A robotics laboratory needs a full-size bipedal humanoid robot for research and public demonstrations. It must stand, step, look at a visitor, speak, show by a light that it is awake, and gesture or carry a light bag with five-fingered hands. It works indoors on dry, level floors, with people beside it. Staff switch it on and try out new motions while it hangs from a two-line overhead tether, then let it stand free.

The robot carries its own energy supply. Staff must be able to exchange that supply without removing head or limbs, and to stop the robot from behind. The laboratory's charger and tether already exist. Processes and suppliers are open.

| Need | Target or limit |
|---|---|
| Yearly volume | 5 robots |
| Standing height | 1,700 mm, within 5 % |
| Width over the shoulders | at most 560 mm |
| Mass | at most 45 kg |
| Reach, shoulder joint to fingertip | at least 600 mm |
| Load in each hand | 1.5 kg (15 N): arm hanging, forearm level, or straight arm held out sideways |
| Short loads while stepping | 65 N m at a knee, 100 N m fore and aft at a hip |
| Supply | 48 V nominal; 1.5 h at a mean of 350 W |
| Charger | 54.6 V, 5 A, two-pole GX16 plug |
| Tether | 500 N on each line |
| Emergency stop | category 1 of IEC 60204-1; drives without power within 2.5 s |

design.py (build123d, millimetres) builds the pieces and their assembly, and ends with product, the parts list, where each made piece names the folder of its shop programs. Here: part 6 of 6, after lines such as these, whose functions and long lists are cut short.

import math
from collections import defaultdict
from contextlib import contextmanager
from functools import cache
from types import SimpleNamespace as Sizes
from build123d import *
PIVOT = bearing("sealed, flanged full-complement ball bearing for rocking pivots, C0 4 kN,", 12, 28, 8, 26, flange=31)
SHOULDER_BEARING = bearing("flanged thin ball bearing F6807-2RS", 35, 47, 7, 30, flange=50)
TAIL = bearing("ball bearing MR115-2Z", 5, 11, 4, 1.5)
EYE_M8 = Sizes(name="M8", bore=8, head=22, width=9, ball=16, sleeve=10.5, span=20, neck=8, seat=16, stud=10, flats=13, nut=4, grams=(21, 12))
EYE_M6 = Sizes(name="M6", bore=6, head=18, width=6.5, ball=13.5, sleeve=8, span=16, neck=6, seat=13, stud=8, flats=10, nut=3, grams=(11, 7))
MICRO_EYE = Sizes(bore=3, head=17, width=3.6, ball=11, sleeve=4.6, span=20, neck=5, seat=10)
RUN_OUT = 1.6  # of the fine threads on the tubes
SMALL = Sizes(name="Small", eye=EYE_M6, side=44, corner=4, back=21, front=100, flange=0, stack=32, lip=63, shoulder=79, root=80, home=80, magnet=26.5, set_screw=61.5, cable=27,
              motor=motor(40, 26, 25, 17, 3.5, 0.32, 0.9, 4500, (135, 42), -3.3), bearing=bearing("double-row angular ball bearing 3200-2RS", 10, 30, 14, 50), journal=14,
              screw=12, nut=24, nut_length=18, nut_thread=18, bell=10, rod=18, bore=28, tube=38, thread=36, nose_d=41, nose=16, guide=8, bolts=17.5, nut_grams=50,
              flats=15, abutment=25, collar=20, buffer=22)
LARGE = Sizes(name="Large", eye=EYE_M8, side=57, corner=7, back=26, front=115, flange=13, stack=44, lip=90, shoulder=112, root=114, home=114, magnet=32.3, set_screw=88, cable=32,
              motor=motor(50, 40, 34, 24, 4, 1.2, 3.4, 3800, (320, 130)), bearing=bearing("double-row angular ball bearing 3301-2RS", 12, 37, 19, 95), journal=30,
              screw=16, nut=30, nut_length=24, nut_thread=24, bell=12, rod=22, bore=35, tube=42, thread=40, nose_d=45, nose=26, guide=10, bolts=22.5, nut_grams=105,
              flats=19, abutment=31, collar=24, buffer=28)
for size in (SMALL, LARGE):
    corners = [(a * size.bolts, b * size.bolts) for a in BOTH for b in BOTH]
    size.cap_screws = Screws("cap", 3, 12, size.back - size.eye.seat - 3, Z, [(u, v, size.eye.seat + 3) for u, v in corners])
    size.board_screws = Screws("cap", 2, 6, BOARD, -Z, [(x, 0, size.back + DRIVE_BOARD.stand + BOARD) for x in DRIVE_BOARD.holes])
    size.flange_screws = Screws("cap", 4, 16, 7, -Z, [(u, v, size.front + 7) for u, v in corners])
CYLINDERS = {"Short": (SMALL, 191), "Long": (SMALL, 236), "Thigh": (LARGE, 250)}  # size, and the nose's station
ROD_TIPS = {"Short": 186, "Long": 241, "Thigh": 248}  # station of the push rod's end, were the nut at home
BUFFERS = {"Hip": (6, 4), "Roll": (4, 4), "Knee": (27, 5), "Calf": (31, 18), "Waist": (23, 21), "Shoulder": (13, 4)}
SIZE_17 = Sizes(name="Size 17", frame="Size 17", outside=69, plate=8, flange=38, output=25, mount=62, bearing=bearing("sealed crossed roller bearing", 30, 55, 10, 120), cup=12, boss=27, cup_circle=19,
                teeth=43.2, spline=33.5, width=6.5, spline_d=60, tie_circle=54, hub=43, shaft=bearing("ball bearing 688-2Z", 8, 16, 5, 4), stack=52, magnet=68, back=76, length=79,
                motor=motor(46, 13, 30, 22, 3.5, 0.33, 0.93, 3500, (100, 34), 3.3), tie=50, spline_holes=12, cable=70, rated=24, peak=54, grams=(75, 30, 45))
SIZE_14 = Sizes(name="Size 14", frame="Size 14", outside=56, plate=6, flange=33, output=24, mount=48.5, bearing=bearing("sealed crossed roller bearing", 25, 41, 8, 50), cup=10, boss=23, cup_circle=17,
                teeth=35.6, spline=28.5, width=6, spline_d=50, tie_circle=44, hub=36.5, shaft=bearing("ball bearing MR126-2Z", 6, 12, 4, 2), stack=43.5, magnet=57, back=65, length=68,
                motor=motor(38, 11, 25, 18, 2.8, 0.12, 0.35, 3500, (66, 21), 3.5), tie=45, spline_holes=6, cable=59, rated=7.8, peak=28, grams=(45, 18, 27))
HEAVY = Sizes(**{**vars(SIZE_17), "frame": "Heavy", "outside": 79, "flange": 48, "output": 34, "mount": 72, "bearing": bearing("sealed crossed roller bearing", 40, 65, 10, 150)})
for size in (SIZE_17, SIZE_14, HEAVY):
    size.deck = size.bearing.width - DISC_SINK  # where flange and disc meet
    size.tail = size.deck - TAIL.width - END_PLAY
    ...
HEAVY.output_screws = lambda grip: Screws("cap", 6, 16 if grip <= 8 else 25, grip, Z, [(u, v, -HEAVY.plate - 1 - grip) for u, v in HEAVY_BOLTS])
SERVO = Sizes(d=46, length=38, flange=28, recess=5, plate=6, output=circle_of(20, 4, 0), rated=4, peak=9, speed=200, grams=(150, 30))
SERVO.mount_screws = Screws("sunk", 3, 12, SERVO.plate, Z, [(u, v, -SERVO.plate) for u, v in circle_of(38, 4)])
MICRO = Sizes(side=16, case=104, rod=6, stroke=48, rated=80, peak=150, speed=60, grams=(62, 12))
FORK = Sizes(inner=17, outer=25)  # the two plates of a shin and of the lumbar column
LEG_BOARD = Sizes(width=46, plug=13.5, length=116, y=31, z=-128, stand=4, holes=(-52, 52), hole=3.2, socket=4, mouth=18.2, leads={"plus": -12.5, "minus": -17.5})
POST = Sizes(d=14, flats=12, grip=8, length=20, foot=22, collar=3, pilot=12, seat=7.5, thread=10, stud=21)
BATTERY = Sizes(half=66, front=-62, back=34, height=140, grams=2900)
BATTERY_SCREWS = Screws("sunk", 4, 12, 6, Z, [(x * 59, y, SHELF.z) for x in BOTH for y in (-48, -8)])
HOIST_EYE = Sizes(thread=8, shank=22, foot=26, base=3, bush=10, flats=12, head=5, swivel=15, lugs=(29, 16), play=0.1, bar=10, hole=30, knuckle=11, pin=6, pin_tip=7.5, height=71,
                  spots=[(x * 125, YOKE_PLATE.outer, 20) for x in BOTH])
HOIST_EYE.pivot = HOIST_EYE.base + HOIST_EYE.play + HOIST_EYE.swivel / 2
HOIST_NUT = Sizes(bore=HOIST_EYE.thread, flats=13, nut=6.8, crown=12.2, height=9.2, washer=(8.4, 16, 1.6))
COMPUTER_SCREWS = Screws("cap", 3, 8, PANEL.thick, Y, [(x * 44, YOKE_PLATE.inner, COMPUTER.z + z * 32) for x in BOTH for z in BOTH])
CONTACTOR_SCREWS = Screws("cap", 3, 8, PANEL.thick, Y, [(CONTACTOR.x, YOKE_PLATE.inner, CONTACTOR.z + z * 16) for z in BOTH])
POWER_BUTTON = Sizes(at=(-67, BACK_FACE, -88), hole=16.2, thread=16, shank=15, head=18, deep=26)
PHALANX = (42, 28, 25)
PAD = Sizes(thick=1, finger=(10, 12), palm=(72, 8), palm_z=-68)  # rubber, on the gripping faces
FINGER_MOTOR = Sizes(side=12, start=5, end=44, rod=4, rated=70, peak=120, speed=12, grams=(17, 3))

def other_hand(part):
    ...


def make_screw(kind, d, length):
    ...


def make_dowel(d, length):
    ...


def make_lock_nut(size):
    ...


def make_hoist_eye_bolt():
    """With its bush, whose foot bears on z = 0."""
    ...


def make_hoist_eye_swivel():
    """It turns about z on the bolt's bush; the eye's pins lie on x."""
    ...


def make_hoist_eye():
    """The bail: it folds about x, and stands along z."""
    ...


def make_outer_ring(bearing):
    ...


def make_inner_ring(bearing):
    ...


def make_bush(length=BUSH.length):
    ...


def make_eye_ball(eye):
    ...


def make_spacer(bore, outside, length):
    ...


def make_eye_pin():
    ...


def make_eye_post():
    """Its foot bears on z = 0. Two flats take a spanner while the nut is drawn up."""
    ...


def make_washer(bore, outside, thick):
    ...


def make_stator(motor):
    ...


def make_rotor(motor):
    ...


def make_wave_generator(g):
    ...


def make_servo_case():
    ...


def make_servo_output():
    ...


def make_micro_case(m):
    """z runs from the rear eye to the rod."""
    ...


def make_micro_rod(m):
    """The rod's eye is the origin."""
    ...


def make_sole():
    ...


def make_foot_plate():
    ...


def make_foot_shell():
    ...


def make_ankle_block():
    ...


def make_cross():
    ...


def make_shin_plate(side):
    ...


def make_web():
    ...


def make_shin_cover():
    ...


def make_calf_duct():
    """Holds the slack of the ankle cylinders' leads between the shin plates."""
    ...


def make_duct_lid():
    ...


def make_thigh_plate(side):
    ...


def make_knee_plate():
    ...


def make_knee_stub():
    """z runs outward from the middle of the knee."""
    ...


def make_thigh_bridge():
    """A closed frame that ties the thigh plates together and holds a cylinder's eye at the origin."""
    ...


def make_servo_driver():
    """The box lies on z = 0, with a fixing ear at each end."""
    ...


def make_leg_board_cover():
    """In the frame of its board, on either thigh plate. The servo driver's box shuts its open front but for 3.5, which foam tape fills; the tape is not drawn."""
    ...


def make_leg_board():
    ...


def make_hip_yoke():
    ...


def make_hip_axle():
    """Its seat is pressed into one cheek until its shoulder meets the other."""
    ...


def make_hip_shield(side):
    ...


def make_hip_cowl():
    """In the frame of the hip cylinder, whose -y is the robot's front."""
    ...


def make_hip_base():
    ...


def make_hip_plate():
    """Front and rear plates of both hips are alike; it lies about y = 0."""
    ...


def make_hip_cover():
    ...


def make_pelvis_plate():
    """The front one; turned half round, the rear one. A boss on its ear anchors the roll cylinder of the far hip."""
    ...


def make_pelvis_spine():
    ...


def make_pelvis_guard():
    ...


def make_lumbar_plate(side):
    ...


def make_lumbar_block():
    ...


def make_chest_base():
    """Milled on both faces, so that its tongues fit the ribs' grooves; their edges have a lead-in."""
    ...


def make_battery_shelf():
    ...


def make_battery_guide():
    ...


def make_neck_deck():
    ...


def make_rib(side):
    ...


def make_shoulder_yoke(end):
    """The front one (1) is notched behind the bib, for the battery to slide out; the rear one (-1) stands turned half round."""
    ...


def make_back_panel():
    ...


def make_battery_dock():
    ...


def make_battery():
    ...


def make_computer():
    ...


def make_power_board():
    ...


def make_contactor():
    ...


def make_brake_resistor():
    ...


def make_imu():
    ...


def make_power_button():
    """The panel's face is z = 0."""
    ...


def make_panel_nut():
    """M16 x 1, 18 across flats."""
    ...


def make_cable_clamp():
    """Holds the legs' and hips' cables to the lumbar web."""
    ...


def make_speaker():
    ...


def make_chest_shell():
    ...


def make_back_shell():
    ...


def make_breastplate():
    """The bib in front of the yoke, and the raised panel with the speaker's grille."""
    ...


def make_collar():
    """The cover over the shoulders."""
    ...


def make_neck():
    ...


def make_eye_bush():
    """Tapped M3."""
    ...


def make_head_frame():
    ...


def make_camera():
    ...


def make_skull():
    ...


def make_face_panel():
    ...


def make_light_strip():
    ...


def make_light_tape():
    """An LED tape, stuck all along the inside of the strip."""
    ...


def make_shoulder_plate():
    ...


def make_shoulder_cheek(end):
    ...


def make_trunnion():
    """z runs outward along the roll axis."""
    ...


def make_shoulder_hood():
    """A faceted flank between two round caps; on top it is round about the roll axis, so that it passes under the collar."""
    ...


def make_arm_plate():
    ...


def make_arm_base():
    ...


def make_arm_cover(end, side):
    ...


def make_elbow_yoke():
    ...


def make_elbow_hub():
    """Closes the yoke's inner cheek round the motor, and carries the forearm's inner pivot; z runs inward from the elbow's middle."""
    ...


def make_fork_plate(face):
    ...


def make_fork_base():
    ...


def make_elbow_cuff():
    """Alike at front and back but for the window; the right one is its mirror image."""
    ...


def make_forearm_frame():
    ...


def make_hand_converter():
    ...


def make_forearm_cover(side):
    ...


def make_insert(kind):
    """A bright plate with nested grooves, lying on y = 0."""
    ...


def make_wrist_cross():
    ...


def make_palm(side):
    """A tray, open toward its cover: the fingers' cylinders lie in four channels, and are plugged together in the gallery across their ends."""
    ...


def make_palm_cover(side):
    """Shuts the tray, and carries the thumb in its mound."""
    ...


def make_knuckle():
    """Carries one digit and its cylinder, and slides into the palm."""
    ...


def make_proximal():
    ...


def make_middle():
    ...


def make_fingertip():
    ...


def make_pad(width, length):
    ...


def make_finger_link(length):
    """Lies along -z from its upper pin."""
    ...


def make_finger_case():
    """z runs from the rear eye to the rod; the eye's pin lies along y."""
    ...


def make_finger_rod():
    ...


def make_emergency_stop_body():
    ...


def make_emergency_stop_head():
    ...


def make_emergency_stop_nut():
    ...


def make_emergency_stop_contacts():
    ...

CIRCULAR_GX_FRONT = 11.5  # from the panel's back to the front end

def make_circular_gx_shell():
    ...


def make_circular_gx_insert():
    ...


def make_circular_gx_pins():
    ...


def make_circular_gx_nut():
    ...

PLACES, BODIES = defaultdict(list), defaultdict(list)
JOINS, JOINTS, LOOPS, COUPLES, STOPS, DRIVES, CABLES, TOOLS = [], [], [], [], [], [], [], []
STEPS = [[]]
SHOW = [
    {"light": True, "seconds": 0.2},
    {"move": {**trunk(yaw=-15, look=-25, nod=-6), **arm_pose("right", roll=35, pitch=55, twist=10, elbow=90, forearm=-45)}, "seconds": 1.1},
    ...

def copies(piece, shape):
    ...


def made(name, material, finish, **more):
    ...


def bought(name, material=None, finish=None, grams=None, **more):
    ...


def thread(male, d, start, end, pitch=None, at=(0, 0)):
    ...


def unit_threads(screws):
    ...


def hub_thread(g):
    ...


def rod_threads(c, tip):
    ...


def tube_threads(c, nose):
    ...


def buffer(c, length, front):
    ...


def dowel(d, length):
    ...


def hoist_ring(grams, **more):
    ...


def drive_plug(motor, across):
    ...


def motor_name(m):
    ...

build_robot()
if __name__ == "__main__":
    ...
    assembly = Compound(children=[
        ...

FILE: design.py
        *copies("Size 14 wave generator", make_wave_generator(SIZE_14)),  # Size 14 wave generator
        *copies("Size 14 stator", make_stator(SIZE_14.motor)),  # Size 14 stator
        *copies("Size 14 rotor", make_rotor(SIZE_14.motor)),  # Size 14 rotor
        *copies("Size 14 output bearing outer ring", make_outer_ring(SIZE_14.bearing)),  # Size 14 output bearing outer ring
        *copies("Size 14 output bearing inner ring", make_inner_ring(SIZE_14.bearing)),  # Size 14 output bearing inner ring
        *copies("Size 14 shaft bearing outer ring", make_outer_ring(SIZE_14.shaft)),  # Size 14 shaft bearing outer ring
        *copies("Size 14 shaft bearing inner ring", make_inner_ring(SIZE_14.shaft)),  # Size 14 shaft bearing inner ring
        *copies("Tail bearing outer ring", make_outer_ring(TAIL)),  # Tail bearing outer ring
        *copies("Tail bearing inner ring", make_inner_ring(TAIL)),  # Tail bearing inner ring
        *copies("Pivot bearing outer ring", make_outer_ring(PIVOT)),  # Pivot bearing outer ring
        *copies("Pivot bearing inner ring", make_inner_ring(PIVOT)),  # Pivot bearing inner ring
        *copies("Sole", make_sole()),  # Sole
        *copies("Foot plate", make_foot_plate()),  # Foot plate
        *copies("Foot shell", make_foot_shell()),  # Foot shell
        *copies("Ankle block", make_ankle_block()),  # Ankle block
        *copies("Cross", make_cross()),  # Cross
        *copies("Cross bush", make_bush()),  # Cross bush
        *copies("Shin plate left", make_shin_plate(1)),  # Shin plate left
        *copies("Thigh plate left", make_thigh_plate(1)),  # Thigh plate left
        *copies("Hip shield left", make_hip_shield(1)),  # Hip shield left
        *copies("Shin plate right", make_shin_plate(-1)),  # Shin plate right
        *copies("Thigh plate right", make_thigh_plate(-1)),  # Thigh plate right
        *copies("Hip shield right", make_hip_shield(-1)),  # Hip shield right
        *copies("Web", make_web()),  # Web
        *copies("Shin cover", make_shin_cover()),  # Shin cover
        *copies("Calf duct", make_calf_duct()),  # Calf duct
        *copies("Calf duct lid", make_duct_lid()),  # Calf duct lid
        *copies("Knee plate", make_knee_plate()),  # Knee plate
        *copies("Knee stub", make_knee_stub()),  # Knee stub
        *copies("Thigh bridge", make_thigh_bridge()),  # Thigh bridge
        *copies("Knee spacer", make_spacer(8.1, 12, FORK.inner - EYE_M8.span / 2)),  # Knee spacer
        *copies("Eye pin", make_eye_pin()),  # Eye pin
        *copies("Eye post", make_eye_post()),  # Eye post
        *copies("Servo driver", make_servo_driver()),  # Servo driver
        *copies("Leg board", make_leg_board()),  # Leg board
        *copies("Leg board cover", make_leg_board_cover()),  # Leg board cover
        *copies("Board spacer", make_spacer(3.2, 6, LEG_BOARD.stand)),  # Board spacer
        *copies("Hip yoke", make_hip_yoke()),  # Hip yoke
        *copies("Hip axle", make_hip_axle()),  # Hip axle
        *copies("Hip cowl", make_hip_cowl()),  # Hip cowl
        *copies("Hip base", make_hip_base()),  # Hip base
        *copies("Hip plate", make_hip_plate()),  # Hip plate
        *copies("Hip cover", make_hip_cover()),  # Hip cover
        *copies("Pelvis plate", make_pelvis_plate()),  # Pelvis plate
        *copies("Pelvis spine", make_pelvis_spine()),  # Pelvis spine
        *copies("Pelvis guard", make_pelvis_guard()),  # Pelvis guard
        *copies("Lumbar plate left", make_lumbar_plate(1)),  # Lumbar plate left
        *copies("Rib left", make_rib(1)),  # Rib left
        *copies("Lumbar plate right", make_lumbar_plate(-1)),  # Lumbar plate right
        *copies("Rib right", make_rib(-1)),  # Rib right
        *copies("Lumbar block", make_lumbar_block()),  # Lumbar block
        *copies("Chest base", make_chest_base()),  # Chest base
        *copies("Battery shelf", make_battery_shelf()),  # Battery shelf
        *copies("Battery guide", make_battery_guide()),  # Battery guide
        *copies("Neck deck", make_neck_deck()),  # Neck deck
        *copies("Shoulder yoke front", make_shoulder_yoke(1)),  # Shoulder yoke front
        *copies("Shoulder yoke rear", make_shoulder_yoke(-1)),  # Shoulder yoke rear
        *copies("Back panel", make_back_panel()),  # Back panel
        *copies("Hoist eye", make_hoist_eye()),  # Hoist eye
        *copies("Hoist eye swivel", make_hoist_eye_swivel()),  # Hoist eye swivel
        *copies("Hoist eye bolt", make_hoist_eye_bolt()),  # Hoist eye bolt
        *copies("Washer M8", make_washer(*HOIST_NUT.washer)),  # Washer M8
        *copies("Lock nut M8", make_lock_nut(HOIST_NUT)),  # Lock nut M8
        *copies("Shoulder bearing outer ring", make_outer_ring(SHOULDER_BEARING)),  # Shoulder bearing outer ring
        *copies("Shoulder bearing inner ring", make_inner_ring(SHOULDER_BEARING)),  # Shoulder bearing inner ring
        *copies("Battery", make_battery()),  # Battery
        *copies("Battery dock", make_battery_dock()),  # Battery dock
        *copies("Computer", make_computer()),  # Computer
        *copies("Contactor", make_contactor()),  # Contactor
        *copies("Brake resistor", make_brake_resistor()),  # Brake resistor
        *copies("Inertial sensor", make_imu()),  # Inertial sensor
        *copies("Stop button body", make_emergency_stop_body()),  # Stop button body
        *copies("Stop button head", make_emergency_stop_head()),  # Stop button head

        *copies("Stop button nut", make_emergency_stop_nut()),  # Stop button nut
        *copies("Stop button contacts", make_emergency_stop_contacts()),  # Stop button contacts
        *copies("Charge socket shell", make_circular_gx_shell()),  # Charge socket shell
        *copies("Charge socket insert", make_circular_gx_insert()),  # Charge socket insert
        *copies("Charge socket pins", make_circular_gx_pins()),  # Charge socket pins
        *copies("Charge socket nut", make_circular_gx_nut()),  # Charge socket nut
        *copies("Power button", make_power_button()),  # Power button
        *copies("Power button nut", make_panel_nut()),  # Power button nut
        *copies("Cable clamp", make_cable_clamp()),  # Cable clamp
        *copies("Eye bush", make_eye_bush()),  # Eye bush
        *copies("Speaker", make_speaker()),  # Speaker
        *copies("Power board", make_power_board()),  # Power board
        *copies("Chest shell", make_chest_shell()),  # Chest shell
        *copies("Back shell", make_back_shell()),  # Back shell
        *copies("Breastplate", make_breastplate()),  # Breastplate
        *copies("Collar", make_collar()),  # Collar
        *copies("Neck", make_neck()),  # Neck
        *copies("Head frame", make_head_frame()),  # Head frame
        *copies("Skull", make_skull()),  # Skull
        *copies("Face panel", make_face_panel()),  # Face panel
        *copies("Light strip", make_light_strip()),  # Light strip
        *copies("Light tape", make_light_tape()),  # Light tape
        *copies("Camera", make_camera()),  # Camera
        *copies("Servo case", make_servo_case()),  # Servo case
        *copies("Servo output", make_servo_output()),  # Servo output
        *copies("Micro cylinder case", make_micro_case(MICRO)),  # Micro cylinder case
        *copies("Micro cylinder rod", make_micro_rod(MICRO)),  # Micro cylinder rod
        *copies("Micro cylinder ball", make_eye_ball(MICRO_EYE)),  # Micro cylinder ball
        *copies("Shoulder plate", make_shoulder_plate()),  # Shoulder plate
        *copies("Shoulder cheek A", make_shoulder_cheek(1)),  # Shoulder cheek A
        *copies("Shoulder cheek B", make_shoulder_cheek(-1)),  # Shoulder cheek B
        *copies("Trunnion", make_trunnion()),  # Trunnion
        *copies("Shoulder hood", make_shoulder_hood()),  # Shoulder hood
        *copies("Arm plate", make_arm_plate()),  # Arm plate
        *copies("Arm base", make_arm_base()),  # Arm base
        *copies("Arm cover left front", make_arm_cover(1, 1)),  # Arm cover left front
        *copies("Arm cover left rear", make_arm_cover(-1, 1)),  # Arm cover left rear
        *copies("Elbow cuff left", make_elbow_cuff()),  # Elbow cuff left
        *copies("Forearm cover left", make_forearm_cover(1)),  # Forearm cover left
        *copies("Palm left", make_palm(1)),  # Palm left
        *copies("Palm cover left", make_palm_cover(1)),  # Palm cover left
        *copies("Arm cover right front", make_arm_cover(1, -1)),  # Arm cover right front
        *copies("Arm cover right rear", make_arm_cover(-1, -1)),  # Arm cover right rear
        *copies("Elbow cuff right", other_hand(make_elbow_cuff())),  # Elbow cuff right
        *copies("Forearm cover right", make_forearm_cover(-1)),  # Forearm cover right
        *copies("Palm right", make_palm(-1)),  # Palm right
        *copies("Palm cover right", make_palm_cover(-1)),  # Palm cover right
        *copies("Elbow yoke", make_elbow_yoke()),  # Elbow yoke
        *copies("Elbow hub", make_elbow_hub()),  # Elbow hub
        *copies("Outer fork plate", make_fork_plate(1)),  # Outer fork plate
        *copies("Inner fork plate", make_fork_plate(-1)),  # Inner fork plate
        *copies("Elbow bush", make_bush(4.5)),  # Elbow bush
        *copies("Fork base", make_fork_base()),  # Fork base
        *copies("Forearm frame", make_forearm_frame()),  # Forearm frame
        *copies("Hand converter", make_hand_converter()),  # Hand converter
        *copies("Wrist cross", make_wrist_cross()),  # Wrist cross
        *copies("Forearm insert short", make_insert("short")),  # Forearm insert short
        *copies("Forearm insert long", make_insert("long")),  # Forearm insert long
        *copies("Knuckle", make_knuckle()),  # Knuckle
        *copies("Proximal phalanx", make_proximal()),  # Proximal phalanx
        *copies("Middle phalanx", make_middle()),  # Middle phalanx
        *copies("Fingertip", make_fingertip()),  # Fingertip
        *copies("Finger pad", make_pad(*PAD.finger)),  # Finger pad
        *copies("Palm pad", make_pad(*PAD.palm)),  # Palm pad
        *copies("Long finger link", make_finger_link(PHALANX[0])),  # Long finger link
        *copies("Short finger link", make_finger_link(PHALANX[1])),  # Short finger link
        *copies("Finger cylinder case", make_finger_case()),  # Finger cylinder case
        *copies("Finger cylinder rod", make_finger_rod()),  # Finger cylinder rod
        *copies("Button screw M3x6", make_screw("button", 3, 6)),  # Button screw M3x6
        *copies("Button screw M3x12", make_screw("button", 3, 12)),  # Button screw M3x12
        *copies("Button screw M3x25", make_screw("button", 3, 25)),  # Button screw M3x25
        *copies("Cap screw M2x6", make_screw("cap", 2, 6)),  # Cap screw M2x6
        *copies("Cap screw M3x6", make_screw("cap", 3, 6)),  # Cap screw M3x6
        *copies("Cap screw M3x8", make_screw("cap", 3, 8)),  # Cap screw M3x8
        *copies("Cap screw M3x10", make_screw("cap", 3, 10)),  # Cap screw M3x10
        *copies("Cap screw M3x12", make_screw("cap", 3, 12)),  # Cap screw M3x12
        *copies("Cap screw M3x16", make_screw("cap", 3, 16)),  # Cap screw M3x16
        *copies("Cap screw M3x45", make_screw("cap", 3, 45)),  # Cap screw M3x45
        *copies("Cap screw M3x50", make_screw("cap", 3, 50)),  # Cap screw M3x50
        *copies("Cap screw M4x10", make_screw("cap", 4, 10)),  # Cap screw M4x10
        *copies("Cap screw M4x6", make_screw("cap", 4, 6)),  # Cap screw M4x6
        *copies("Cap screw M4x16", make_screw("cap", 4, 16)),  # Cap screw M4x16
        *copies("Cap screw M5x25", make_screw("cap", 5, 25)),  # Cap screw M5x25
        *copies("Cap screw M6x16", make_screw("cap", 6, 16)),  # Cap screw M6x16
        *copies("Cap screw M6x25", make_screw("cap", 6, 25)),  # Cap screw M6x25
        *copies("Countersunk screw M3x8", make_screw("sunk", 3, 8)),  # Countersunk screw M3x8
        *copies("Countersunk screw M3x10", make_screw("sunk", 3, 10)),  # Countersunk screw M3x10
        *copies("Countersunk screw M3x12", make_screw("sunk", 3, 12)),  # Countersunk screw M3x12
        *copies("Countersunk screw M3x14", make_screw("sunk", 3, 14)),  # Countersunk screw M3x14
        *copies("Countersunk screw M3x16", make_screw("sunk", 3, 16)),  # Countersunk screw M3x16
        *copies("Countersunk screw M3x25", make_screw("sunk", 3, 25)),  # Countersunk screw M3x25
        *copies("Countersunk screw M3x30", make_screw("sunk", 3, 30)),  # Countersunk screw M3x30
        *copies("Countersunk screw M3x35", make_screw("sunk", 3, 35)),  # Countersunk screw M3x35
        *copies("Countersunk screw M4x10", make_screw("sunk", 4, 10)),  # Countersunk screw M4x10
        *copies("Countersunk screw M4x12", make_screw("sunk", 4, 12)),  # Countersunk screw M4x12
        *copies("Countersunk screw M4x14", make_screw("sunk", 4, 14)),  # Countersunk screw M4x14
        *copies("Countersunk screw M4x16", make_screw("sunk", 4, 16)),  # Countersunk screw M4x16
        *copies("Countersunk screw M4x18", make_screw("sunk", 4, 18)),  # Countersunk screw M4x18
        *copies("Countersunk screw M4x30", make_screw("sunk", 4, 30)),  # Countersunk screw M4x30
        *copies("Countersunk screw M5x14", make_screw("sunk", 5, 14)),  # Countersunk screw M5x14
        *copies("Countersunk screw M5x16", make_screw("sunk", 5, 16)),  # Countersunk screw M5x16
        *copies("Countersunk screw M5x25", make_screw("sunk", 5, 25)),  # Countersunk screw M5x25
        *copies("Dowel 2x8", make_dowel(2, 8)),  # Dowel 2x8
        *copies("Dowel 2x10", make_dowel(2, 10)),  # Dowel 2x10
        *copies("Dowel 2x14", make_dowel(2, 14)),  # Dowel 2x14
        *copies("Dowel 4x32", make_dowel(4, 32)),  # Dowel 4x32
        *copies("Dowel 4x40", make_dowel(4, 40)),  # Dowel 4x40
        *copies("Dowel 6x45", make_dowel(6, 45)),  # Dowel 6x45
        *copies("Dowel 8x16", make_dowel(8, 16)),  # Dowel 8x16
        *copies("Dowel 3x12", make_dowel(3, 12)),  # Dowel 3x12
        *copies("Dowel 4x8", make_dowel(4, 8)),  # Dowel 4x8
        *copies("Dowel 4x16", make_dowel(4, 16)),  # Dowel 4x16
        *copies("Dowel 5x12", make_dowel(5, 12)),  # Dowel 5x12
        *copies("Dowel 8x32", make_dowel(8, 32)),  # Dowel 8x32
        *copies("Dowel 8x50", make_dowel(8, 50)),  # Dowel 8x50
        *copies("Dowel 12x20", make_dowel(12, 20)),  # Dowel 12x20
        *copies("Tapping screw 2.2x9.5", make_screw("tapping", 2.2, 9.5)),  # Tapping screw 2.2x9.5
        *copies("Tapping screw 2.2x6.5", make_screw("tapping", 2.2, 6.5)),  # Tapping screw 2.2x6.5
        *copies("Tapping screw 2.9x13", make_screw("tapping", 2.9, 13)),  # Tapping screw 2.9x13
        *copies("Tapping screw 2.9x16", make_screw("tapping", 2.9, 16)),  # Tapping screw 2.9x16
    ])

    product = {
        "name": "Rinno humanoid robot",
        "yearly": 5,
        "pieces": {
            "Small cylinder cap": made("Small cylinder cap", "aluminium 6061-T6", "black anodised", threads=[thread(False, SMALL.eye.bore, SMALL.eye.seat, SMALL.back)]),
            "Small motor housing": made("Small motor housing", "aluminium 6061-T6", "black anodised", threads=[thread(False, SMALL.thread, SMALL.shoulder, SMALL.front - RUN_OUT, 1)]),
            "Small rotor hub": made("Small rotor hub", "stainless steel 303", "steel", threads=[thread(False, SMALL.bearing.bore, SMALL.shoulder - SMALL.bearing.width - SMALL.journal, SMALL.shoulder - SMALL.bearing.width, 1)]),
            "Small nose cap": made("Small nose cap", "acetal (POM)", "black plastic", threads=[thread(False, SMALL.thread, RUN_OUT - SMALL.nose, -SMALL.guide, 1)]),
            "Small stator": bought(motor_name(SMALL.motor), "copper and laminated steel", "copper", SMALL.motor.grams[0]),
            "Small rotor": bought(motor_name(SMALL.motor), "steel ring with neodymium magnets", "nickel", SMALL.motor.grams[1]),
            "Small thrust bearing outer ring": bought(f"{SMALL.bearing.name} 10 x 30 x 14", "bearing steel", "bright steel", 0.6 * SMALL.bearing.grams),
            "Small thrust bearing inner ring": bought(f"{SMALL.bearing.name} 10 x 30 x 14", "bearing steel", "bright steel", 0.4 * SMALL.bearing.grams),
            "Large cylinder cap": made("Large cylinder cap", "aluminium 6061-T6", "black anodised", threads=[thread(False, LARGE.eye.bore, LARGE.eye.seat, LARGE.back)]),
            "Large motor housing": made("Large motor housing", "aluminium 6061-T6", "black anodised"),
            "Large rotor hub": made("Large rotor hub", "stainless steel 303", "steel", threads=[thread(False, LARGE.bearing.bore, LARGE.shoulder - LARGE.bearing.width - LARGE.journal, LARGE.shoulder - LARGE.bearing.width, 1)]),
            "Large nose cap": made("Large nose cap", "acetal (POM)", "black plastic", threads=[thread(False, LARGE.thread, RUN_OUT - LARGE.nose, -LARGE.guide, 1)]),
            "Large stator": bought(motor_name(LARGE.motor), "copper and laminated steel", "copper", LARGE.motor.grams[0]),
            "Large rotor": bought(motor_name(LARGE.motor), "steel ring with neodymium magnets", "nickel", LARGE.motor.grams[1]),
            "Large thrust bearing outer ring": bought(f"{LARGE.bearing.name} 12 x 37 x 19", "bearing steel", "bright steel", 0.6 * LARGE.bearing.grams),
            "Large thrust bearing inner ring": bought(f"{LARGE.bearing.name} 12 x 37 x 19", "bearing steel", "bright steel", 0.4 * LARGE.bearing.grams),
            "Large cylinder flange": made("Large cylinder flange", "aluminium 6061-T6", "aluminium", threads=[thread(False, LARGE.thread, LARGE.root, LARGE.front + LARGE.flange - RUN_OUT, 1)]),
            "Short ball nut": bought("ball screw and nut 12 x 3, made to order with its end journal and a compact nut with threaded nose", "bearing steel", "grey steel", SMALL.nut_grams, threads=[thread(True, SMALL.nut_thread, SMALL.nut_length, SMALL.nut_length + SMALL.bell - 5, 1)]),
            "Short ball screw": bought("ball screw and nut 12 x 3, made to order with its end journal and a compact nut with threaded nose", "bearing steel", "bright steel", 100, threads=[thread(True, SMALL.bearing.bore, SMALL.shoulder - SMALL.bearing.width - SMALL.journal, SMALL.shoulder - SMALL.bearing.width, 1)]),
            "Short push rod": made("Short push rod", "aluminium 7075-T6", "aluminium", threads=rod_threads(SMALL, ROD_TIPS["Short"])),
            "Short cylinder tube": made("Short cylinder tube", "aluminium 6061-T6", "aluminium", threads=tube_threads(*CYLINDERS["Short"])),
            "Long ball nut": bought("ball screw and nut 12 x 4, made to order with its end journal and a compact nut with threaded nose", "bearing steel", "grey steel", SMALL.nut_grams, threads=[thread(True, SMALL.nut_thread, SMALL.nut_length, SMALL.nut_length + SMALL.bell - 5, 1)]),
            "Long ball screw": bought("ball screw and nut 12 x 4, made to order with its end journal and a compact nut with threaded nose", "bearing steel", "bright steel", 150, threads=[thread(True, SMALL.bearing.bore, SMALL.shoulder - SMALL.bearing.width - SMALL.journal, SMALL.shoulder - SMALL.bearing.width, 1)]),
            "Long push rod": made("Long push rod", "aluminium 7075-T6", "aluminium", threads=rod_threads(SMALL, ROD_TIPS["Long"])),
            "Long cylinder tube": made("Long cylinder tube", "aluminium 6061-T6", "aluminium", threads=tube_threads(*CYLINDERS["Long"])),
            "Shoulder ball nut": bought("ball screw and nut 12 x 3, long, made to order with its end journal and a compact nut with threaded nose", "bearing steel", "grey steel", SMALL.nut_grams, threads=[thread(True, SMALL.nut_thread, SMALL.nut_length, SMALL.nut_length + SMALL.bell - 5, 1)]),
            "Shoulder ball screw": bought("ball screw and nut 12 x 3, long, made to order with its end journal and a compact nut with threaded nose", "bearing steel", "bright steel", 150, threads=[thread(True, SMALL.bearing.bore, SMALL.shoulder - SMALL.bearing.width - SMALL.journal, SMALL.shoulder - SMALL.bearing.width, 1)]),
            "Thigh ball nut": bought("ball screw and nut 16 x 5, made to order with its end journal and a compact nut with threaded nose", "bearing steel", "grey steel", LARGE.nut_grams, threads=[thread(True, LARGE.nut_thread, LARGE.nut_length, LARGE.nut_length + LARGE.bell - 5, 1)]),
            "Thigh ball screw": bought("ball screw and nut 16 x 5, made to order with its end journal and a compact nut with threaded nose", "bearing steel", "bright steel", 240, threads=[thread(True, LARGE.bearing.bore, LARGE.shoulder - LARGE.bearing.width - LARGE.journal, LARGE.shoulder - LARGE.bearing.width, 1)]),
            "Thigh push rod": made("Thigh push rod", "aluminium 7075-T6", "aluminium", threads=rod_threads(LARGE, ROD_TIPS["Thigh"])),
            "Thigh cylinder tube": made("Thigh cylinder tube", "aluminium 6061-T6", "aluminium", threads=tube_threads(*CYLINDERS["Thigh"])),
            "Rod end M6": bought("rod end M6, male, with cone spacers for 22 degrees", "steel", "zinc steel", EYE_M6.grams[0], threads=[thread(True, EYE_M6.bore, -EYE_M6.seat - EYE_M6.stud, -EYE_M6.seat)]),
            "Rod end ball M6": bought("rod end M6, male, with cone spacers for 22 degrees", "bearing steel", "chrome", EYE_M6.grams[1]),
            "Rod end M8": bought("rod end M8, male, with cone spacers for 22 degrees", "steel", "zinc steel", EYE_M8.grams[0], threads=[thread(True, EYE_M8.bore, -EYE_M8.seat - EYE_M8.stud, -EYE_M8.seat)]),
            "Rod end ball M8": bought("rod end M8, male, with cone spacers for 22 degrees", "bearing steel", "chrome", EYE_M8.grams[1]),
            "Thin nut M6": bought("ISO4035 M6"),
            "Thin nut M8": bought("ISO4035 M8"),
            "Small screw collar": bought("hardened and ground washer 10 x 20 x 1", "hardened steel", "steel", 1.8),
            "Large screw collar": bought("hardened and ground washer 12 x 24 x 2", "hardened steel", "steel", 5.3),
            "Thrust ring": bought("shim ring 25 x 35 x 1, DIN 988", "spring steel", "steel", 3.7),
            "Knee rear buffer": buffer(LARGE, BUFFERS["Knee"][0], False),
            "Knee front buffer": buffer(LARGE, BUFFERS["Knee"][1], True),
            "Calf rear buffer": buffer(SMALL, BUFFERS["Calf"][0], False),
            "Calf front buffer": buffer(SMALL, BUFFERS["Calf"][1], True),
            "Waist rear buffer": buffer(SMALL, BUFFERS["Waist"][0], False),
            "Waist front buffer": buffer(SMALL, BUFFERS["Waist"][1], True),
            "Hip rear buffer": buffer(LARGE, BUFFERS["Hip"][0], False),
            "Hip front buffer": buffer(LARGE, BUFFERS["Hip"][1], True),
            "Roll rear buffer": buffer(SMALL, BUFFERS["Roll"][0], False),
            "Roll front buffer": buffer(SMALL, BUFFERS["Roll"][1], True),
            "Shoulder rear buffer": buffer(SMALL, BUFFERS["Shoulder"][0], False),
            "Shoulder front buffer": buffer(SMALL, BUFFERS["Shoulder"][1], True),
            "Lock pin": bought("slotted spring pin 3 x 5, ISO 8752", "spring steel", "dark steel", 0.2),
            "Grommet 3": bought("lipped grommet sleeve for a 10 mm hole, cut 3 long", "silicone rubber", "black rubber", 0.2),
            "Grommet 4": bought("lipped grommet sleeve for a 10 mm hole, cut 4 long", "silicone rubber", "black rubber", 0.2),
            "Large grommet": bought("lipped grommet sleeve for a 16 mm hole, cut 8 long", "silicone rubber", "black rubber", 0.5),
            "Washer M6": bought("ISO7089 M6"),
            "Washer M10": bought("ISO7089 M10"),
            "Nut M10": bought("ISO4032 M10"),
            "Set screw M3x5": bought("ISO4026 M3x5"),
            "Encoder magnet": bought("diametrically magnetised disc 6 x 2.5, 16 to 31 mT at the encoder", "hard ferrite", "dark grey plastic", 0.4),
            "Face magnet": bought("MAGNET 6x2.5"),
            "Cable wrap": bought("adhesive cloth harness tape, 26 wide", "polyester cloth", "black cloth", 3, flexible=True),
            "Drive board": made("Drive board", "FR4", "green"),
            "Small drive plug": drive_plug(SMALL.motor, SMALL.side),
            "Size 17 drive plug": drive_plug(SIZE_17.motor, SIZE_17.spline_d),
            "Size 14 drive plug": drive_plug(SIZE_14.motor, SIZE_14.spline_d),
            "Encoder board": made("Encoder board", "FR4", "green"),
            "Size 17 gear housing": made("Size 17 gear housing", "aluminium 6061-T6", "black anodised"),
            "Size 17 output flange": made("Size 17 output flange", "aluminium 7075-T6", "aluminium"),
            "Size 17 bearing disc": made("Size 17 bearing disc", "alloy steel 42CrMo4", "steel"),
            "Size 17 motor housing": made("Size 17 motor housing", "aluminium 6061-T6", "black anodised"),
            "Size 17 rotor shaft": made("Size 17 rotor shaft", "stainless steel 303", "steel"),
            "Size 17 motor cap": made("Size 17 motor cap", "aluminium 6061-T6", "black anodised"),
            "Size 17 circular spline": bought("strain wave reducer set 17, 100 to 1, 24 N m, to order with its input hub inside the cup", "alloy steel", "bright steel", SIZE_17.grams[0]),
            "Size 17 flexspline": bought("strain wave reducer set 17, 100 to 1, 24 N m, to order with its input hub inside the cup", "alloy steel", "bright steel", SIZE_17.grams[1]),
            "Size 17 wave generator": bought("strain wave reducer set 17, 100 to 1, 24 N m, to order with its input hub inside the cup", "alloy steel", "bright steel", SIZE_17.grams[2], threads=[hub_thread(SIZE_17)]),
            "Size 17 stator": bought(motor_name(SIZE_17.motor), "copper and laminated steel", "copper", SIZE_17.motor.grams[0]),
            "Size 17 rotor": bought(motor_name(SIZE_17.motor), "steel ring with neodymium magnets", "nickel", SIZE_17.motor.grams[1]),
            "Size 17 output bearing outer ring": bought(f"{SIZE_17.bearing.name} 30 x 55 x 10", "bearing steel", "bright steel", 0.6 * SIZE_17.bearing.grams),
            "Size 17 output bearing inner ring": bought(f"{SIZE_17.bearing.name} 30 x 55 x 10", "bearing steel", "bright steel", 0.4 * SIZE_17.bearing.grams),
            "Size 17 shaft bearing outer ring": bought(f"{SIZE_17.shaft.name} 8 x 16 x 5", "bearing steel", "bright steel", 0.6 * SIZE_17.shaft.grams),
            "Size 17 shaft bearing inner ring": bought(f"{SIZE_17.shaft.name} 8 x 16 x 5", "bearing steel", "bright steel", 0.4 * SIZE_17.shaft.grams),
            "Heavy gear housing": made("Heavy gear housing", "aluminium 6061-T6", "black anodised"),
            "Heavy output flange": made("Heavy output flange", "aluminium 7075-T6", "aluminium"),
            "Heavy bearing disc": made("Heavy bearing disc", "alloy steel 42CrMo4", "steel"),
            "Heavy output bearing outer ring": bought(f"{HEAVY.bearing.name} 40 x 65 x 10", "bearing steel", "bright steel", 0.6 * HEAVY.bearing.grams),
            "Heavy output bearing inner ring": bought(f"{HEAVY.bearing.name} 40 x 65 x 10", "bearing steel", "bright steel", 0.4 * HEAVY.bearing.grams),
            "Size 14 gear housing": made("Size 14 gear housing", "aluminium 6061-T6", "black anodised"),
            "Size 14 output flange": made("Size 14 output flange", "aluminium 7075-T6", "aluminium"),
            "Size 14 bearing disc": made("Size 14 bearing disc", "alloy steel 42CrMo4", "steel"),
            "Size 14 motor housing": made("Size 14 motor housing", "aluminium 6061-T6", "black anodised"),
            "Size 14 rotor shaft": made("Size 14 rotor shaft", "stainless steel 303", "steel"),
            "Size 14 motor cap": made("Size 14 motor cap", "aluminium 6061-T6", "black anodised"),
            "Size 14 circular spline": bought("strain wave reducer set 14, 100 to 1, 7.8 N m, to order with its input hub inside the cup", "alloy steel", "bright steel", SIZE_14.grams[0]),
            "Size 14 flexspline": bought("strain wave reducer set 14, 100 to 1, 7.8 N m, to order with its input hub inside the cup", "alloy steel", "bright steel", SIZE_14.grams[1]),
            "Size 14 wave generator": bought("strain wave reducer set 14, 100 to 1, 7.8 N m, to order with its input hub inside the cup", "alloy steel", "bright steel", SIZE_14.grams[2], threads=[hub_thread(SIZE_14)]),
            "Size 14 stator": bought(motor_name(SIZE_14.motor), "copper and laminated steel", "copper", SIZE_14.motor.grams[0]),
            "Size 14 rotor": bought(motor_name(SIZE_14.motor), "steel ring with neodymium magnets", "nickel", SIZE_14.motor.grams[1]),
            "Size 14 output bearing outer ring": bought(f"{SIZE_14.bearing.name} 25 x 41 x 8", "bearing steel", "bright steel", 0.6 * SIZE_14.bearing.grams),
            "Size 14 output bearing inner ring": bought(f"{SIZE_14.bearing.name} 25 x 41 x 8", "bearing steel", "bright steel", 0.4 * SIZE_14.bearing.grams),
            "Size 14 shaft bearing outer ring": bought(f"{SIZE_14.shaft.name} 6 x 12 x 4", "bearing steel", "bright steel", 0.6 * SIZE_14.shaft.grams),
            "Size 14 shaft bearing inner ring": bought(f"{SIZE_14.shaft.name} 6 x 12 x 4", "bearing steel", "bright steel", 0.4 * SIZE_14.shaft.grams),
            "Tail bearing outer ring": bought(f"{TAIL.name} 5 x 11 x 4", "bearing steel", "bright steel", 0.6 * TAIL.grams),
            "Tail bearing inner ring": bought(f"{TAIL.name} 5 x 11 x 4", "bearing steel", "bright steel", 0.4 * TAIL.grams),
            "Pivot bearing outer ring": bought(f"{PIVOT.name} 12 x 28 x 8, with shim ring", "bearing steel", "bright steel", 0.6 * PIVOT.grams),
            "Pivot bearing inner ring": bought(f"{PIVOT.name} 12 x 28 x 8, with shim ring", "bearing steel", "bright steel", 0.4 * PIVOT.grams),
            "Sole": made("Sole", "rubber", "black rubber"),
            "Foot plate": made("Foot plate", "aluminium 7075-T6", "black anodised"),
            "Foot shell": made("Foot shell", "PA12", "black plastic"),
            "Ankle block": made("Ankle block", "aluminium 6061-T6", "aluminium"),
            "Cross": made("Cross", "aluminium 7075-T6", "aluminium"),
            "Cross bush": bought("PTFE-lined flanged bush 8 x 10 x 7.5, burnished to 8.04 when fitted", "steel, bronze and PTFE", "bronze", 2),
            "Shin plate left": made("Shin plate left", "aluminium 7075-T6", "aluminium"),
            "Thigh plate left": made("Thigh plate left", "aluminium 6061-T6", "aluminium"),
            "Hip shield left": made("Hip shield left", "PA12", "black plastic"),
            "Shin plate right": made("Shin plate right", "aluminium 7075-T6", "aluminium"),
            "Thigh plate right": made("Thigh plate right", "aluminium 6061-T6", "aluminium"),
            "Hip shield right": made("Hip shield right", "PA12", "black plastic"),
            "Web": made("Web", "aluminium 6061-T6", "black anodised"),
            "Shin cover": made("Shin cover", "PA12", "black plastic"),
            "Calf duct": made("Calf duct", "PA12", "black plastic"),
            "Calf duct lid": made("Calf duct lid", "PA12", "black plastic"),
            "Knee plate": made("Knee plate", "aluminium 6061-T6", "aluminium"),
            "Knee stub": made("Knee stub", "aluminium 7075-T6", "black anodised"),
            "Thigh bridge": made("Thigh bridge", "aluminium 7075-T6", "aluminium"),
            "Knee spacer": made("Knee spacer", "stainless steel 303", "steel"),
            "Eye pin": made("Eye pin", "alloy steel 42CrMo4", "steel"),
            "Eye post": made("Eye post", "alloy steel 42CrMo4", "steel", threads=[thread(True, POST.thread, -POST.stud, -POST.seat - 1.5)]),
            "Servo driver": bought("brushless servo driver 48 V 20 A with CAN, boxed", "aluminium case", "black paint", 130),
            "Leg board": made("Leg board", "FR4", "green"),
            "Leg board cover": made("Leg board cover", "PA12", "black plastic"),
            "Board spacer": bought("nylon spacer sleeve 3.2 x 6 x 4", "PA6", "white plastic", 0.1),
            "Hip yoke": made("Hip yoke", "aluminium 7075-T6", "black anodised"),
            "Hip axle": made("Hip axle", "alloy steel 42CrMo4", "steel"),
            "Hip cowl": made("Hip cowl", "PA12", "black plastic"),
            "Hip base": made("Hip base", "aluminium 6061-T6", "black anodised"),
            "Hip plate": made("Hip plate", "aluminium 6061-T6", "aluminium"),
            "Hip cover": made("Hip cover", "PA12", "black plastic"),
            "Pelvis plate": made("Pelvis plate", "aluminium 6061-T6", "aluminium"),
            "Pelvis spine": made("Pelvis spine", "aluminium 6061-T6", "black anodised"),
            "Pelvis guard": made("Pelvis guard", "PA12", "black plastic"),
            "Lumbar plate left": made("Lumbar plate left", "aluminium 7075-T6", "black anodised"),
            "Rib left": made("Rib left", "aluminium 6061-T6", "aluminium"),
            "Lumbar plate right": made("Lumbar plate right", "aluminium 7075-T6", "black anodised"),
            "Rib right": made("Rib right", "aluminium 6061-T6", "aluminium"),
            "Lumbar block": made("Lumbar block", "aluminium 6061-T6", "aluminium"),
            "Chest base": made("Chest base", "aluminium 6061-T6", "aluminium"),
            "Battery shelf": made("Battery shelf", "aluminium 6061-T6", "aluminium"),
            "Battery guide": made("Battery guide", "PA12", "black plastic"),
            "Neck deck": made("Neck deck", "aluminium 6061-T6", "aluminium"),
            "Shoulder yoke front": made("Shoulder yoke front", "aluminium 6061-T6", "brushed aluminium"),
            "Shoulder yoke rear": made("Shoulder yoke rear", "aluminium 6061-T6", "brushed aluminium"),
            "Back panel": made("Back panel", "aluminium 6061-T6", "aluminium"),
            "Hoist eye": hoist_ring(110),
            "Hoist eye swivel": hoist_ring(31),
            "Hoist eye bolt": hoist_ring(23, threads=[thread(True, HOIST_EYE.thread, -HOIST_EYE.shank, 0)]),
            "Washer M8": bought("ISO7089 M8"),
            "Lock nut M8": bought("ISO7040 M8"),
            "Shoulder bearing outer ring": bought(f"{SHOULDER_BEARING.name} 35 x 47 x 7, with shim ring", "bearing steel", "bright steel", 0.6 * SHOULDER_BEARING.grams),
            "Shoulder bearing inner ring": bought(f"{SHOULDER_BEARING.name} 35 x 47 x 7, with shim ring", "bearing steel", "bright steel", 0.4 * SHOULDER_BEARING.grams),
            "Battery": bought("lithium-ion battery pack 13S3P 48 V 12 Ah 60 A, with handle, key groove, protection board, thermistor, fuse, and a drawer socket in its back for its output, its on/off input and its diode-blocked charge input", "cells in a plastic case", "black plastic", BATTERY.grams, threads=unit_threads(BATTERY_SCREWS)),
            "Battery dock": bought("floating drawer connector for blind mating, two poles of 75 A and four of 7 A", "glass-filled PBT and gilt copper", "black plastic", 24),
            "Computer": bought("embedded computer 12 V 25 W with fan, Wi-Fi, USB, audio, a 12 V stop input, a CAN card of eight channels and three RS-485 ports", "aluminium case", "black paint", 380, threads=unit_threads(COMPUTER_SCREWS)),
            "Contactor": bought("DC contactor 48 V 80 A, 12 V coil", "PBT", "black plastic", 90, threads=unit_threads(CONTACTOR_SCREWS)),
            "Brake resistor": bought("aluminium-clad brake resistor 6.8 ohm 30 W, 500 W for 1 s", "aluminium case", "aluminium", 30),
            "Inertial sensor": bought("nine-axis inertial sensor 5 V, USB", "aluminium case", "red paint", 18),
            "Stop button body": bought("emergency stop button 22 mm, 40 mm head, twist release, 1 NC", "PA6", "black plastic", 14, threads=[thread(True, 22, -13, -0.5, 1.5)]),
            "Stop button head": bought("emergency stop button 22 mm, 40 mm head, twist release, 1 NC", "PA6", "red plastic", 14),
            "Stop button nut": bought("emergency stop button 22 mm, 40 mm head, twist release, 1 NC", "PA6", "grey plastic", 4, threads=[thread(False, 22, -8, -2, 1.5)]),
            "Stop button contacts": bought("emergency stop button 22 mm, 40 mm head, twist release, 1 NC", "PA6", "grey plastic", 17),
            "Charge socket shell": bought("GX aviation connector, 16 mm panel socket, 2 pins, 125 V, 7 A", "zinc alloy, nickel plated", "nickel", 9.6, threads=[thread(True, 16, 0, CIRCULAR_GX_FRONT, 1)]),
            "Charge socket insert": bought("GX aviation connector, 16 mm panel socket, 2 pins, 125 V, 7 A", "phenolic", "black plastic", 1.2),
            "Charge socket pins": bought("GX aviation connector, 16 mm panel socket, 2 pins, 125 V, 7 A", "brass, silver plated", "brass", 0.9),
            "Charge socket nut": bought("GX aviation connector, 16 mm panel socket, 2 pins, 125 V, 7 A", "brass, nickel plated", "nickel", 1.4, threads=[thread(False, 16, 2, 4, 1)]),
            "Power button": bought("flush latching push button 16 mm, 1 NO, 48 V 1 A", "stainless steel", "steel", 12, threads=[thread(True, 16, -POWER_BUTTON.shank, 0, 1)]),
            "Power button nut": bought("flush latching push button 16 mm, 1 NO, 48 V 1 A", "brass, nickel plated", "nickel", 1.4, threads=[thread(False, 16, 0, 2, 1)]),
            "Cable clamp": made("Cable clamp", "PA12", "black plastic"),
            "Eye bush": made("Eye bush", "stainless steel 303", "steel"),
            "Speaker": bought("full-range loudspeaker 50 mm, 4 ohm 5 W", "steel and paper", "black steel", 45),
            "Power board": made("Power board", "FR4", "green"),
            "Chest shell": made("Chest shell", "PA12", "black plastic"),
            "Back shell": made("Back shell", "PA12", "black plastic"),
            "Breastplate": made("Breastplate", "PA12", "black plastic"),
            "Collar": made("Collar", "PA12", "black plastic"),
            "Neck": made("Neck", "PA12", "black plastic"),
            "Head frame": made("Head frame", "PA12", "black plastic"),
            "Skull": made("Skull", "PA12", "black plastic"),
            "Face panel": made("Face panel", "PA12", "black plastic"),
            "Light strip": made("Light strip", "PA12", "#ff2a1a plastic"),
            "Light tape": bought("self-adhesive RGB LED tape 4 x 460, 5 V 3 W", "polyimide and silicone", "white plastic", 4, flexible=True),
            "Camera": bought("stereo depth camera with three M12 wide-angle lenses and microphone, 65 mm baseline, USB 5 V 3 W", "aluminium case", "black paint", 61),
            "Servo case": bought("geared servo actuator 46 mm, 48 V, 4 N m, 9 N m peak, with driver, encoder and CAN", "aluminium and steel", "black paint", SERVO.grams[0], threads=unit_threads(SERVO.mount_screws)),
            "Servo output": bought("geared servo actuator 46 mm, 48 V, 4 N m, 9 N m peak, with driver, encoder and CAN", "steel", "steel", SERVO.grams[1], threads=[thread(False, 3, -SERVO.plate - 1, 1, at=spot) for spot in SERVO.output]),
            "Micro cylinder case": bought("micro servo cylinder 12 V, 80 N, stroke 48, with driver and ball eyes", "aluminium", "black paint", MICRO.grams[0]),
            "Micro cylinder rod": bought("micro servo cylinder 12 V, 80 N, stroke 48, with driver and ball eyes", "stainless steel", "steel", MICRO.grams[1]),
            "Micro cylinder ball": bought("micro servo cylinder 12 V, 80 N, stroke 48, with driver and ball eyes", "bearing steel", "chrome", 3),
            "Shoulder plate": made("Shoulder plate", "aluminium 7075-T6", "black anodised"),
            "Shoulder cheek A": made("Shoulder cheek A", "aluminium 7075-T6", "black anodised"),
            "Shoulder cheek B": made("Shoulder cheek B", "aluminium 7075-T6", "black anodised"),
            "Trunnion": made("Trunnion", "aluminium 6061-T6", "black anodised"),
            "Shoulder hood": made("Shoulder hood", "PA12", "black plastic"),
            "Arm plate": made("Arm plate", "aluminium 7075-T6", "black anodised"),
            "Arm base": made("Arm base", "aluminium 6061-T6", "black anodised"),
            "Arm cover left front": made("Arm cover left front", "PA12", "black plastic"),
            "Arm cover left rear": made("Arm cover left rear", "PA12", "black plastic"),
            "Elbow cuff left": made("Elbow cuff left", "PA12", "black plastic"),
            "Forearm cover left": made("Forearm cover left", "PA12", "black plastic"),
            "Palm left": made("Palm left", "PA12", "black plastic"),
            "Palm cover left": made("Palm cover left", "PA12", "black plastic"),
            "Arm cover right front": made("Arm cover right front", "PA12", "black plastic"),
            "Arm cover right rear": made("Arm cover right rear", "PA12", "black plastic"),
            "Elbow cuff right": made("Elbow cuff right", "PA12", "black plastic"),
            "Forearm cover right": made("Forearm cover right", "PA12", "black plastic"),
            "Palm right": made("Palm right", "PA12", "black plastic"),
            "Palm cover right": made("Palm cover right", "PA12", "black plastic"),
            "Elbow yoke": made("Elbow yoke", "aluminium 7075-T6", "aluminium"),
            "Elbow hub": made("Elbow hub", "aluminium 7075-T6", "aluminium"),
            "Outer fork plate": made("Outer fork plate", "aluminium 6061-T6", "aluminium"),
            "Inner fork plate": made("Inner fork plate", "aluminium 6061-T6", "black anodised"),
            "Elbow bush": bought("PTFE-lined flanged bush 8 x 10 x 5.5, burnished to 8.04 when fitted", "steel, bronze and PTFE", "bronze", 1.5),
            "Fork base": made("Fork base", "aluminium 6061-T6", "black anodised"),
            "Forearm frame": made("Forearm frame", "aluminium 6061-T6", "black anodised"),
            "Hand converter": bought("step-down converter module, 18 to 60 V in, 12 V 9 A out, with current limit", "potted board", "black plastic", 24),
            "Wrist cross": made("Wrist cross", "aluminium 7075-T6", "black anodised"),
            "Forearm insert short": made("Forearm insert short", "PA12", "silver paint"),
            "Forearm insert long": made("Forearm insert long", "PA12", "silver paint"),
            "Knuckle": made("Knuckle", "PA12", "black plastic"),
            "Proximal phalanx": made("Proximal phalanx", "PA12", "black plastic"),
            "Middle phalanx": made("Middle phalanx", "PA12", "black plastic"),
            "Fingertip": made("Fingertip", "PA12", "black plastic"),
            "Finger pad": made("Finger pad", "rubber", "black rubber"),
            "Palm pad": made("Palm pad", "rubber", "black rubber"),
            "Long finger link": made("Long finger link", "stainless steel 304", "steel"),
            "Short finger link": made("Short finger link", "stainless steel 304", "steel"),

            "Finger cylinder case": bought("micro servo cylinder 12 V, 70 N, stroke 11, with driver", "aluminium", "black paint", FINGER_MOTOR.grams[0]),
            "Finger cylinder rod": bought("micro servo cylinder 12 V, 70 N, stroke 11, with driver", "stainless steel", "dark steel", FINGER_MOTOR.grams[1]),
            "Button screw M3x6": bought("ISO7380 M3x6"),
            "Button screw M3x12": bought("ISO7380 M3x12"),
            "Button screw M3x25": bought("ISO7380 M3x25"),
            "Cap screw M2x6": bought("ISO4762 M2x6"),
            "Cap screw M3x6": bought("ISO4762 M3x6"),
            "Cap screw M3x8": bought("ISO4762 M3x8"),
            "Cap screw M3x10": bought("ISO4762 M3x10"),
            "Cap screw M3x12": bought("ISO4762 M3x12"),
            "Cap screw M3x16": bought("ISO4762 M3x16"),
            "Cap screw M3x45": bought("ISO4762 M3x45"),
            "Cap screw M3x50": bought("ISO4762 M3x50"),
            "Cap screw M4x10": bought("ISO4762 M4x10"),
            "Cap screw M4x6": bought("ISO4762 M4x6"),
            "Cap screw M4x16": bought("ISO4762 M4x16"),
            "Cap screw M5x25": bought("ISO4762 M5x25"),
            "Cap screw M6x16": bought("ISO4762 M6x16"),
            "Cap screw M6x25": bought("ISO4762 M6x25"),
            "Countersunk screw M3x8": bought("ISO10642 M3x8", finish="blackened steel"),
            "Countersunk screw M3x10": bought("ISO10642 M3x10", finish="blackened steel"),
            "Countersunk screw M3x12": bought("ISO10642 M3x12", finish="blackened steel"),
            "Countersunk screw M3x14": bought("ISO10642 M3x14", finish="blackened steel"),
            "Countersunk screw M3x16": bought("ISO10642 M3x16", finish="blackened steel"),
            "Countersunk screw M3x25": bought("ISO10642 M3x25", finish="blackened steel"),
            "Countersunk screw M3x30": bought("ISO10642 M3x30", finish="blackened steel"),
            "Countersunk screw M3x35": bought("ISO10642 M3x35", finish="blackened steel"),
            "Countersunk screw M4x10": bought("ISO10642 M4x10", finish="blackened steel"),
            "Countersunk screw M4x12": bought("ISO10642 M4x12", finish="blackened steel"),
            "Countersunk screw M4x14": bought("ISO10642 M4x14", finish="blackened steel"),
            "Countersunk screw M4x16": bought("ISO10642 M4x16", finish="blackened steel"),
            "Countersunk screw M4x18": bought("ISO10642 M4x18", finish="blackened steel"),
            "Countersunk screw M4x30": bought("ISO10642 M4x30", finish="blackened steel"),
            "Countersunk screw M5x14": bought("ISO10642 M5x14", finish="blackened steel"),
            "Countersunk screw M5x16": bought("ISO10642 M5x16", finish="blackened steel"),
            "Countersunk screw M5x25": bought("ISO10642 M5x25", finish="blackened steel"),
            "Dowel 2x8": bought("ISO2338 2x8"),
            "Dowel 2x10": bought("ISO2338 2x10"),
            "Dowel 2x14": bought("ISO2338 2x14"),
            "Dowel 4x32": bought("ISO2338 4x32"),
            "Dowel 4x40": bought("ISO2338 4x40"),
            "Dowel 6x45": bought("ISO2338 6x45"),
            "Dowel 8x16": bought("hardened dowel pin 8 m6 x 16, steel, DIN 6325", "hardened steel", "steel", 6.3),
            "Dowel 3x12": dowel(3, 12),
            "Dowel 4x8": dowel(4, 8),
            "Dowel 4x16": dowel(4, 16),
            "Dowel 5x12": dowel(5, 12),
            "Dowel 8x32": bought("hardened dowel pin 8 m6 x 32, steel, DIN 6325", "hardened steel", "steel", 12.6),
            "Dowel 8x50": bought("hardened dowel pin 8 m6 x 50, steel, DIN 6325", "hardened steel", "steel", 19.7),
            "Dowel 12x20": bought("hardened dowel pin 12 m6 x 20, steel, DIN 6325", "hardened steel", "steel", 17.8),
            "Tapping screw 2.2x9.5": bought("TAPPING 2.2x9.5"),
            "Tapping screw 2.2x6.5": bought("TAPPING 2.2x6.5"),
            "Tapping screw 2.9x13": bought("TAPPING 2.9x13"),
            "Tapping screw 2.9x16": bought("TAPPING 2.9x16"),
        },
        "bodies": dict(BODIES), "joins": JOINS, "joints": JOINTS, "loops": LOOPS, "couples": COUPLES, "stops": STOPS, "drives": DRIVES, "tools": TOOLS,
        # Rails
        #   48 V battery, 60 A, protected and fused in the pack: "battery" from its dock to the power board. Through the dock "power button" switches the pack's output on and off;
        #     "charge" brings 54.6 V 5 A through a diode in the pack, so the socket's pins are dead.
        #   48 V drives, behind precharge and contactor ("contactor in", "contactor out"): fuses of 30 A a leg (XT60), and 10 A a hip, 10 A an arm, 12 A for the trunk (XT30).
        #     A leg's four cylinders take 26 A at rated torque and full speed, and their peaks of under a second pass the fuse. The controller holds the sum to the pack's 60 A.
        #     Above 56.5 V a chopper feeds the "brake resistor", also when the contactor is open.
        #   12 V 5 A, always on: "computer" and the contactor's "coil". The "stop button" tells the computer at once, which halts the limbs and crouches;
        #     1.9 s later a timer on the power board drops the coil and so cuts every drive (stop category 1). Like its kin it has no brakes, and no pose in which
        #     it stands without power: it sinks into its tether, or off the tether folds to the floor, and the buffers take the blow at the joints' ends.
        #   12 V 5 A from the drives' rail: the neck cylinder (1 A, 1.9 A peak). 5 V from the computer's USB: "camera", "light tape", "inertial sensor".
        #   12 V 9 A in each forearm, from a converter that "hand" feeds with the drives' 48 V through a fuse of 3 A: two wrist and five finger cylinders,
        #     which at 40 % efficiency take 2.9 A at their rated force and 5.3 A at their peak; that is 1.6 A on the 48 V side.
        # Drivers and inputs. Each of the seven drive plugs gets its own CAN pair, which runs on inside its cables: arms, legs and trunk by "bus 1" to "bus 5",
        # the left hip by "bus 6" and the right one by "bus 7"
        #   Hip pitch, knee: servo drivers (20 A, 31 A peak), fed by "leg", "thigh link", a leg board and "driver plus", "minus" and "bus"; to the motor by
        #     three "phase" wires, to the encoder board by "encoder".
        #   Small cylinders and strain-wave joints: a drive board with the encoder in each (4 A, 12 A peak). Ankles by "calf"; hips by "hip yaw" and "hip roll";
        #     waist by "waist yaw", "left" and "right"; arms by "arm", "shoulder pitch", "arm twist" and "elbow".
        #   Servos and micro cylinders hold their own drivers: "neck servo", "neck cylinder", "forearm twist", "wrist", "wrist link", "fingers", "thumb" and "finger".
        #     The micro cylinders' RS-485 pair comes by "hand bus" and "neck bus" to their plugs, and passes the hands' converters.
        #   The computer drives the "speaker" and its own fan. The robot is switched on and off, and tried out, on a tether from its two hoist eyes.
        #   Each encoder counts 46 turns of its motor without power, more than any joint's range, so every angle is known at switch-on.
        #   Supply and return with the bus pair, in one jacket: PTFE cores of 0.75 mm2 in a cable of 4, 2.5 in one of 6. Between the fingers, a flat ribbon of four
        #   The cables of a chain are spliced in each drive's plug, so the chain's current doesn't cross its board; on the last drive board of a bus a solder jumper puts in 120 ohms
        #   Those to the back shell, and the speaker's to the chest shell, have a keyed plug in line and a loop of slack
        #   Each is sleeved in braid where it passes a plate's edge
        #   A rubber cap shuts the free plug of each outer leg board, and silicone foam tape fills the gaps beside the plugs in the boards' covers
        "cables": CABLES, "order": STEPS[0], "show": SHOW, "balances": True,
        "spec": {"grams": 45000, "volts": 48, "watts": 350, "run_hours": 1.5, "size": [None, None, 1700],
                 "loads": [{"on": "Palm left-1", "newtons": 15, "way": [0, 0, -1]}, {"on": "Palm right-1", "newtons": 15, "way": [0, 0, -1]},
                           {"joint": "left knee", "newton_metres": 65}, {"joint": "left hip pitch", "newton_metres": 100},
                           {"on": "Hoist eye-1", "newtons": 500, "way": [0, 0, 1]}, {"on": "Hoist eye-2", "newtons": 500, "way": [0, 0, 1]}]},
    }
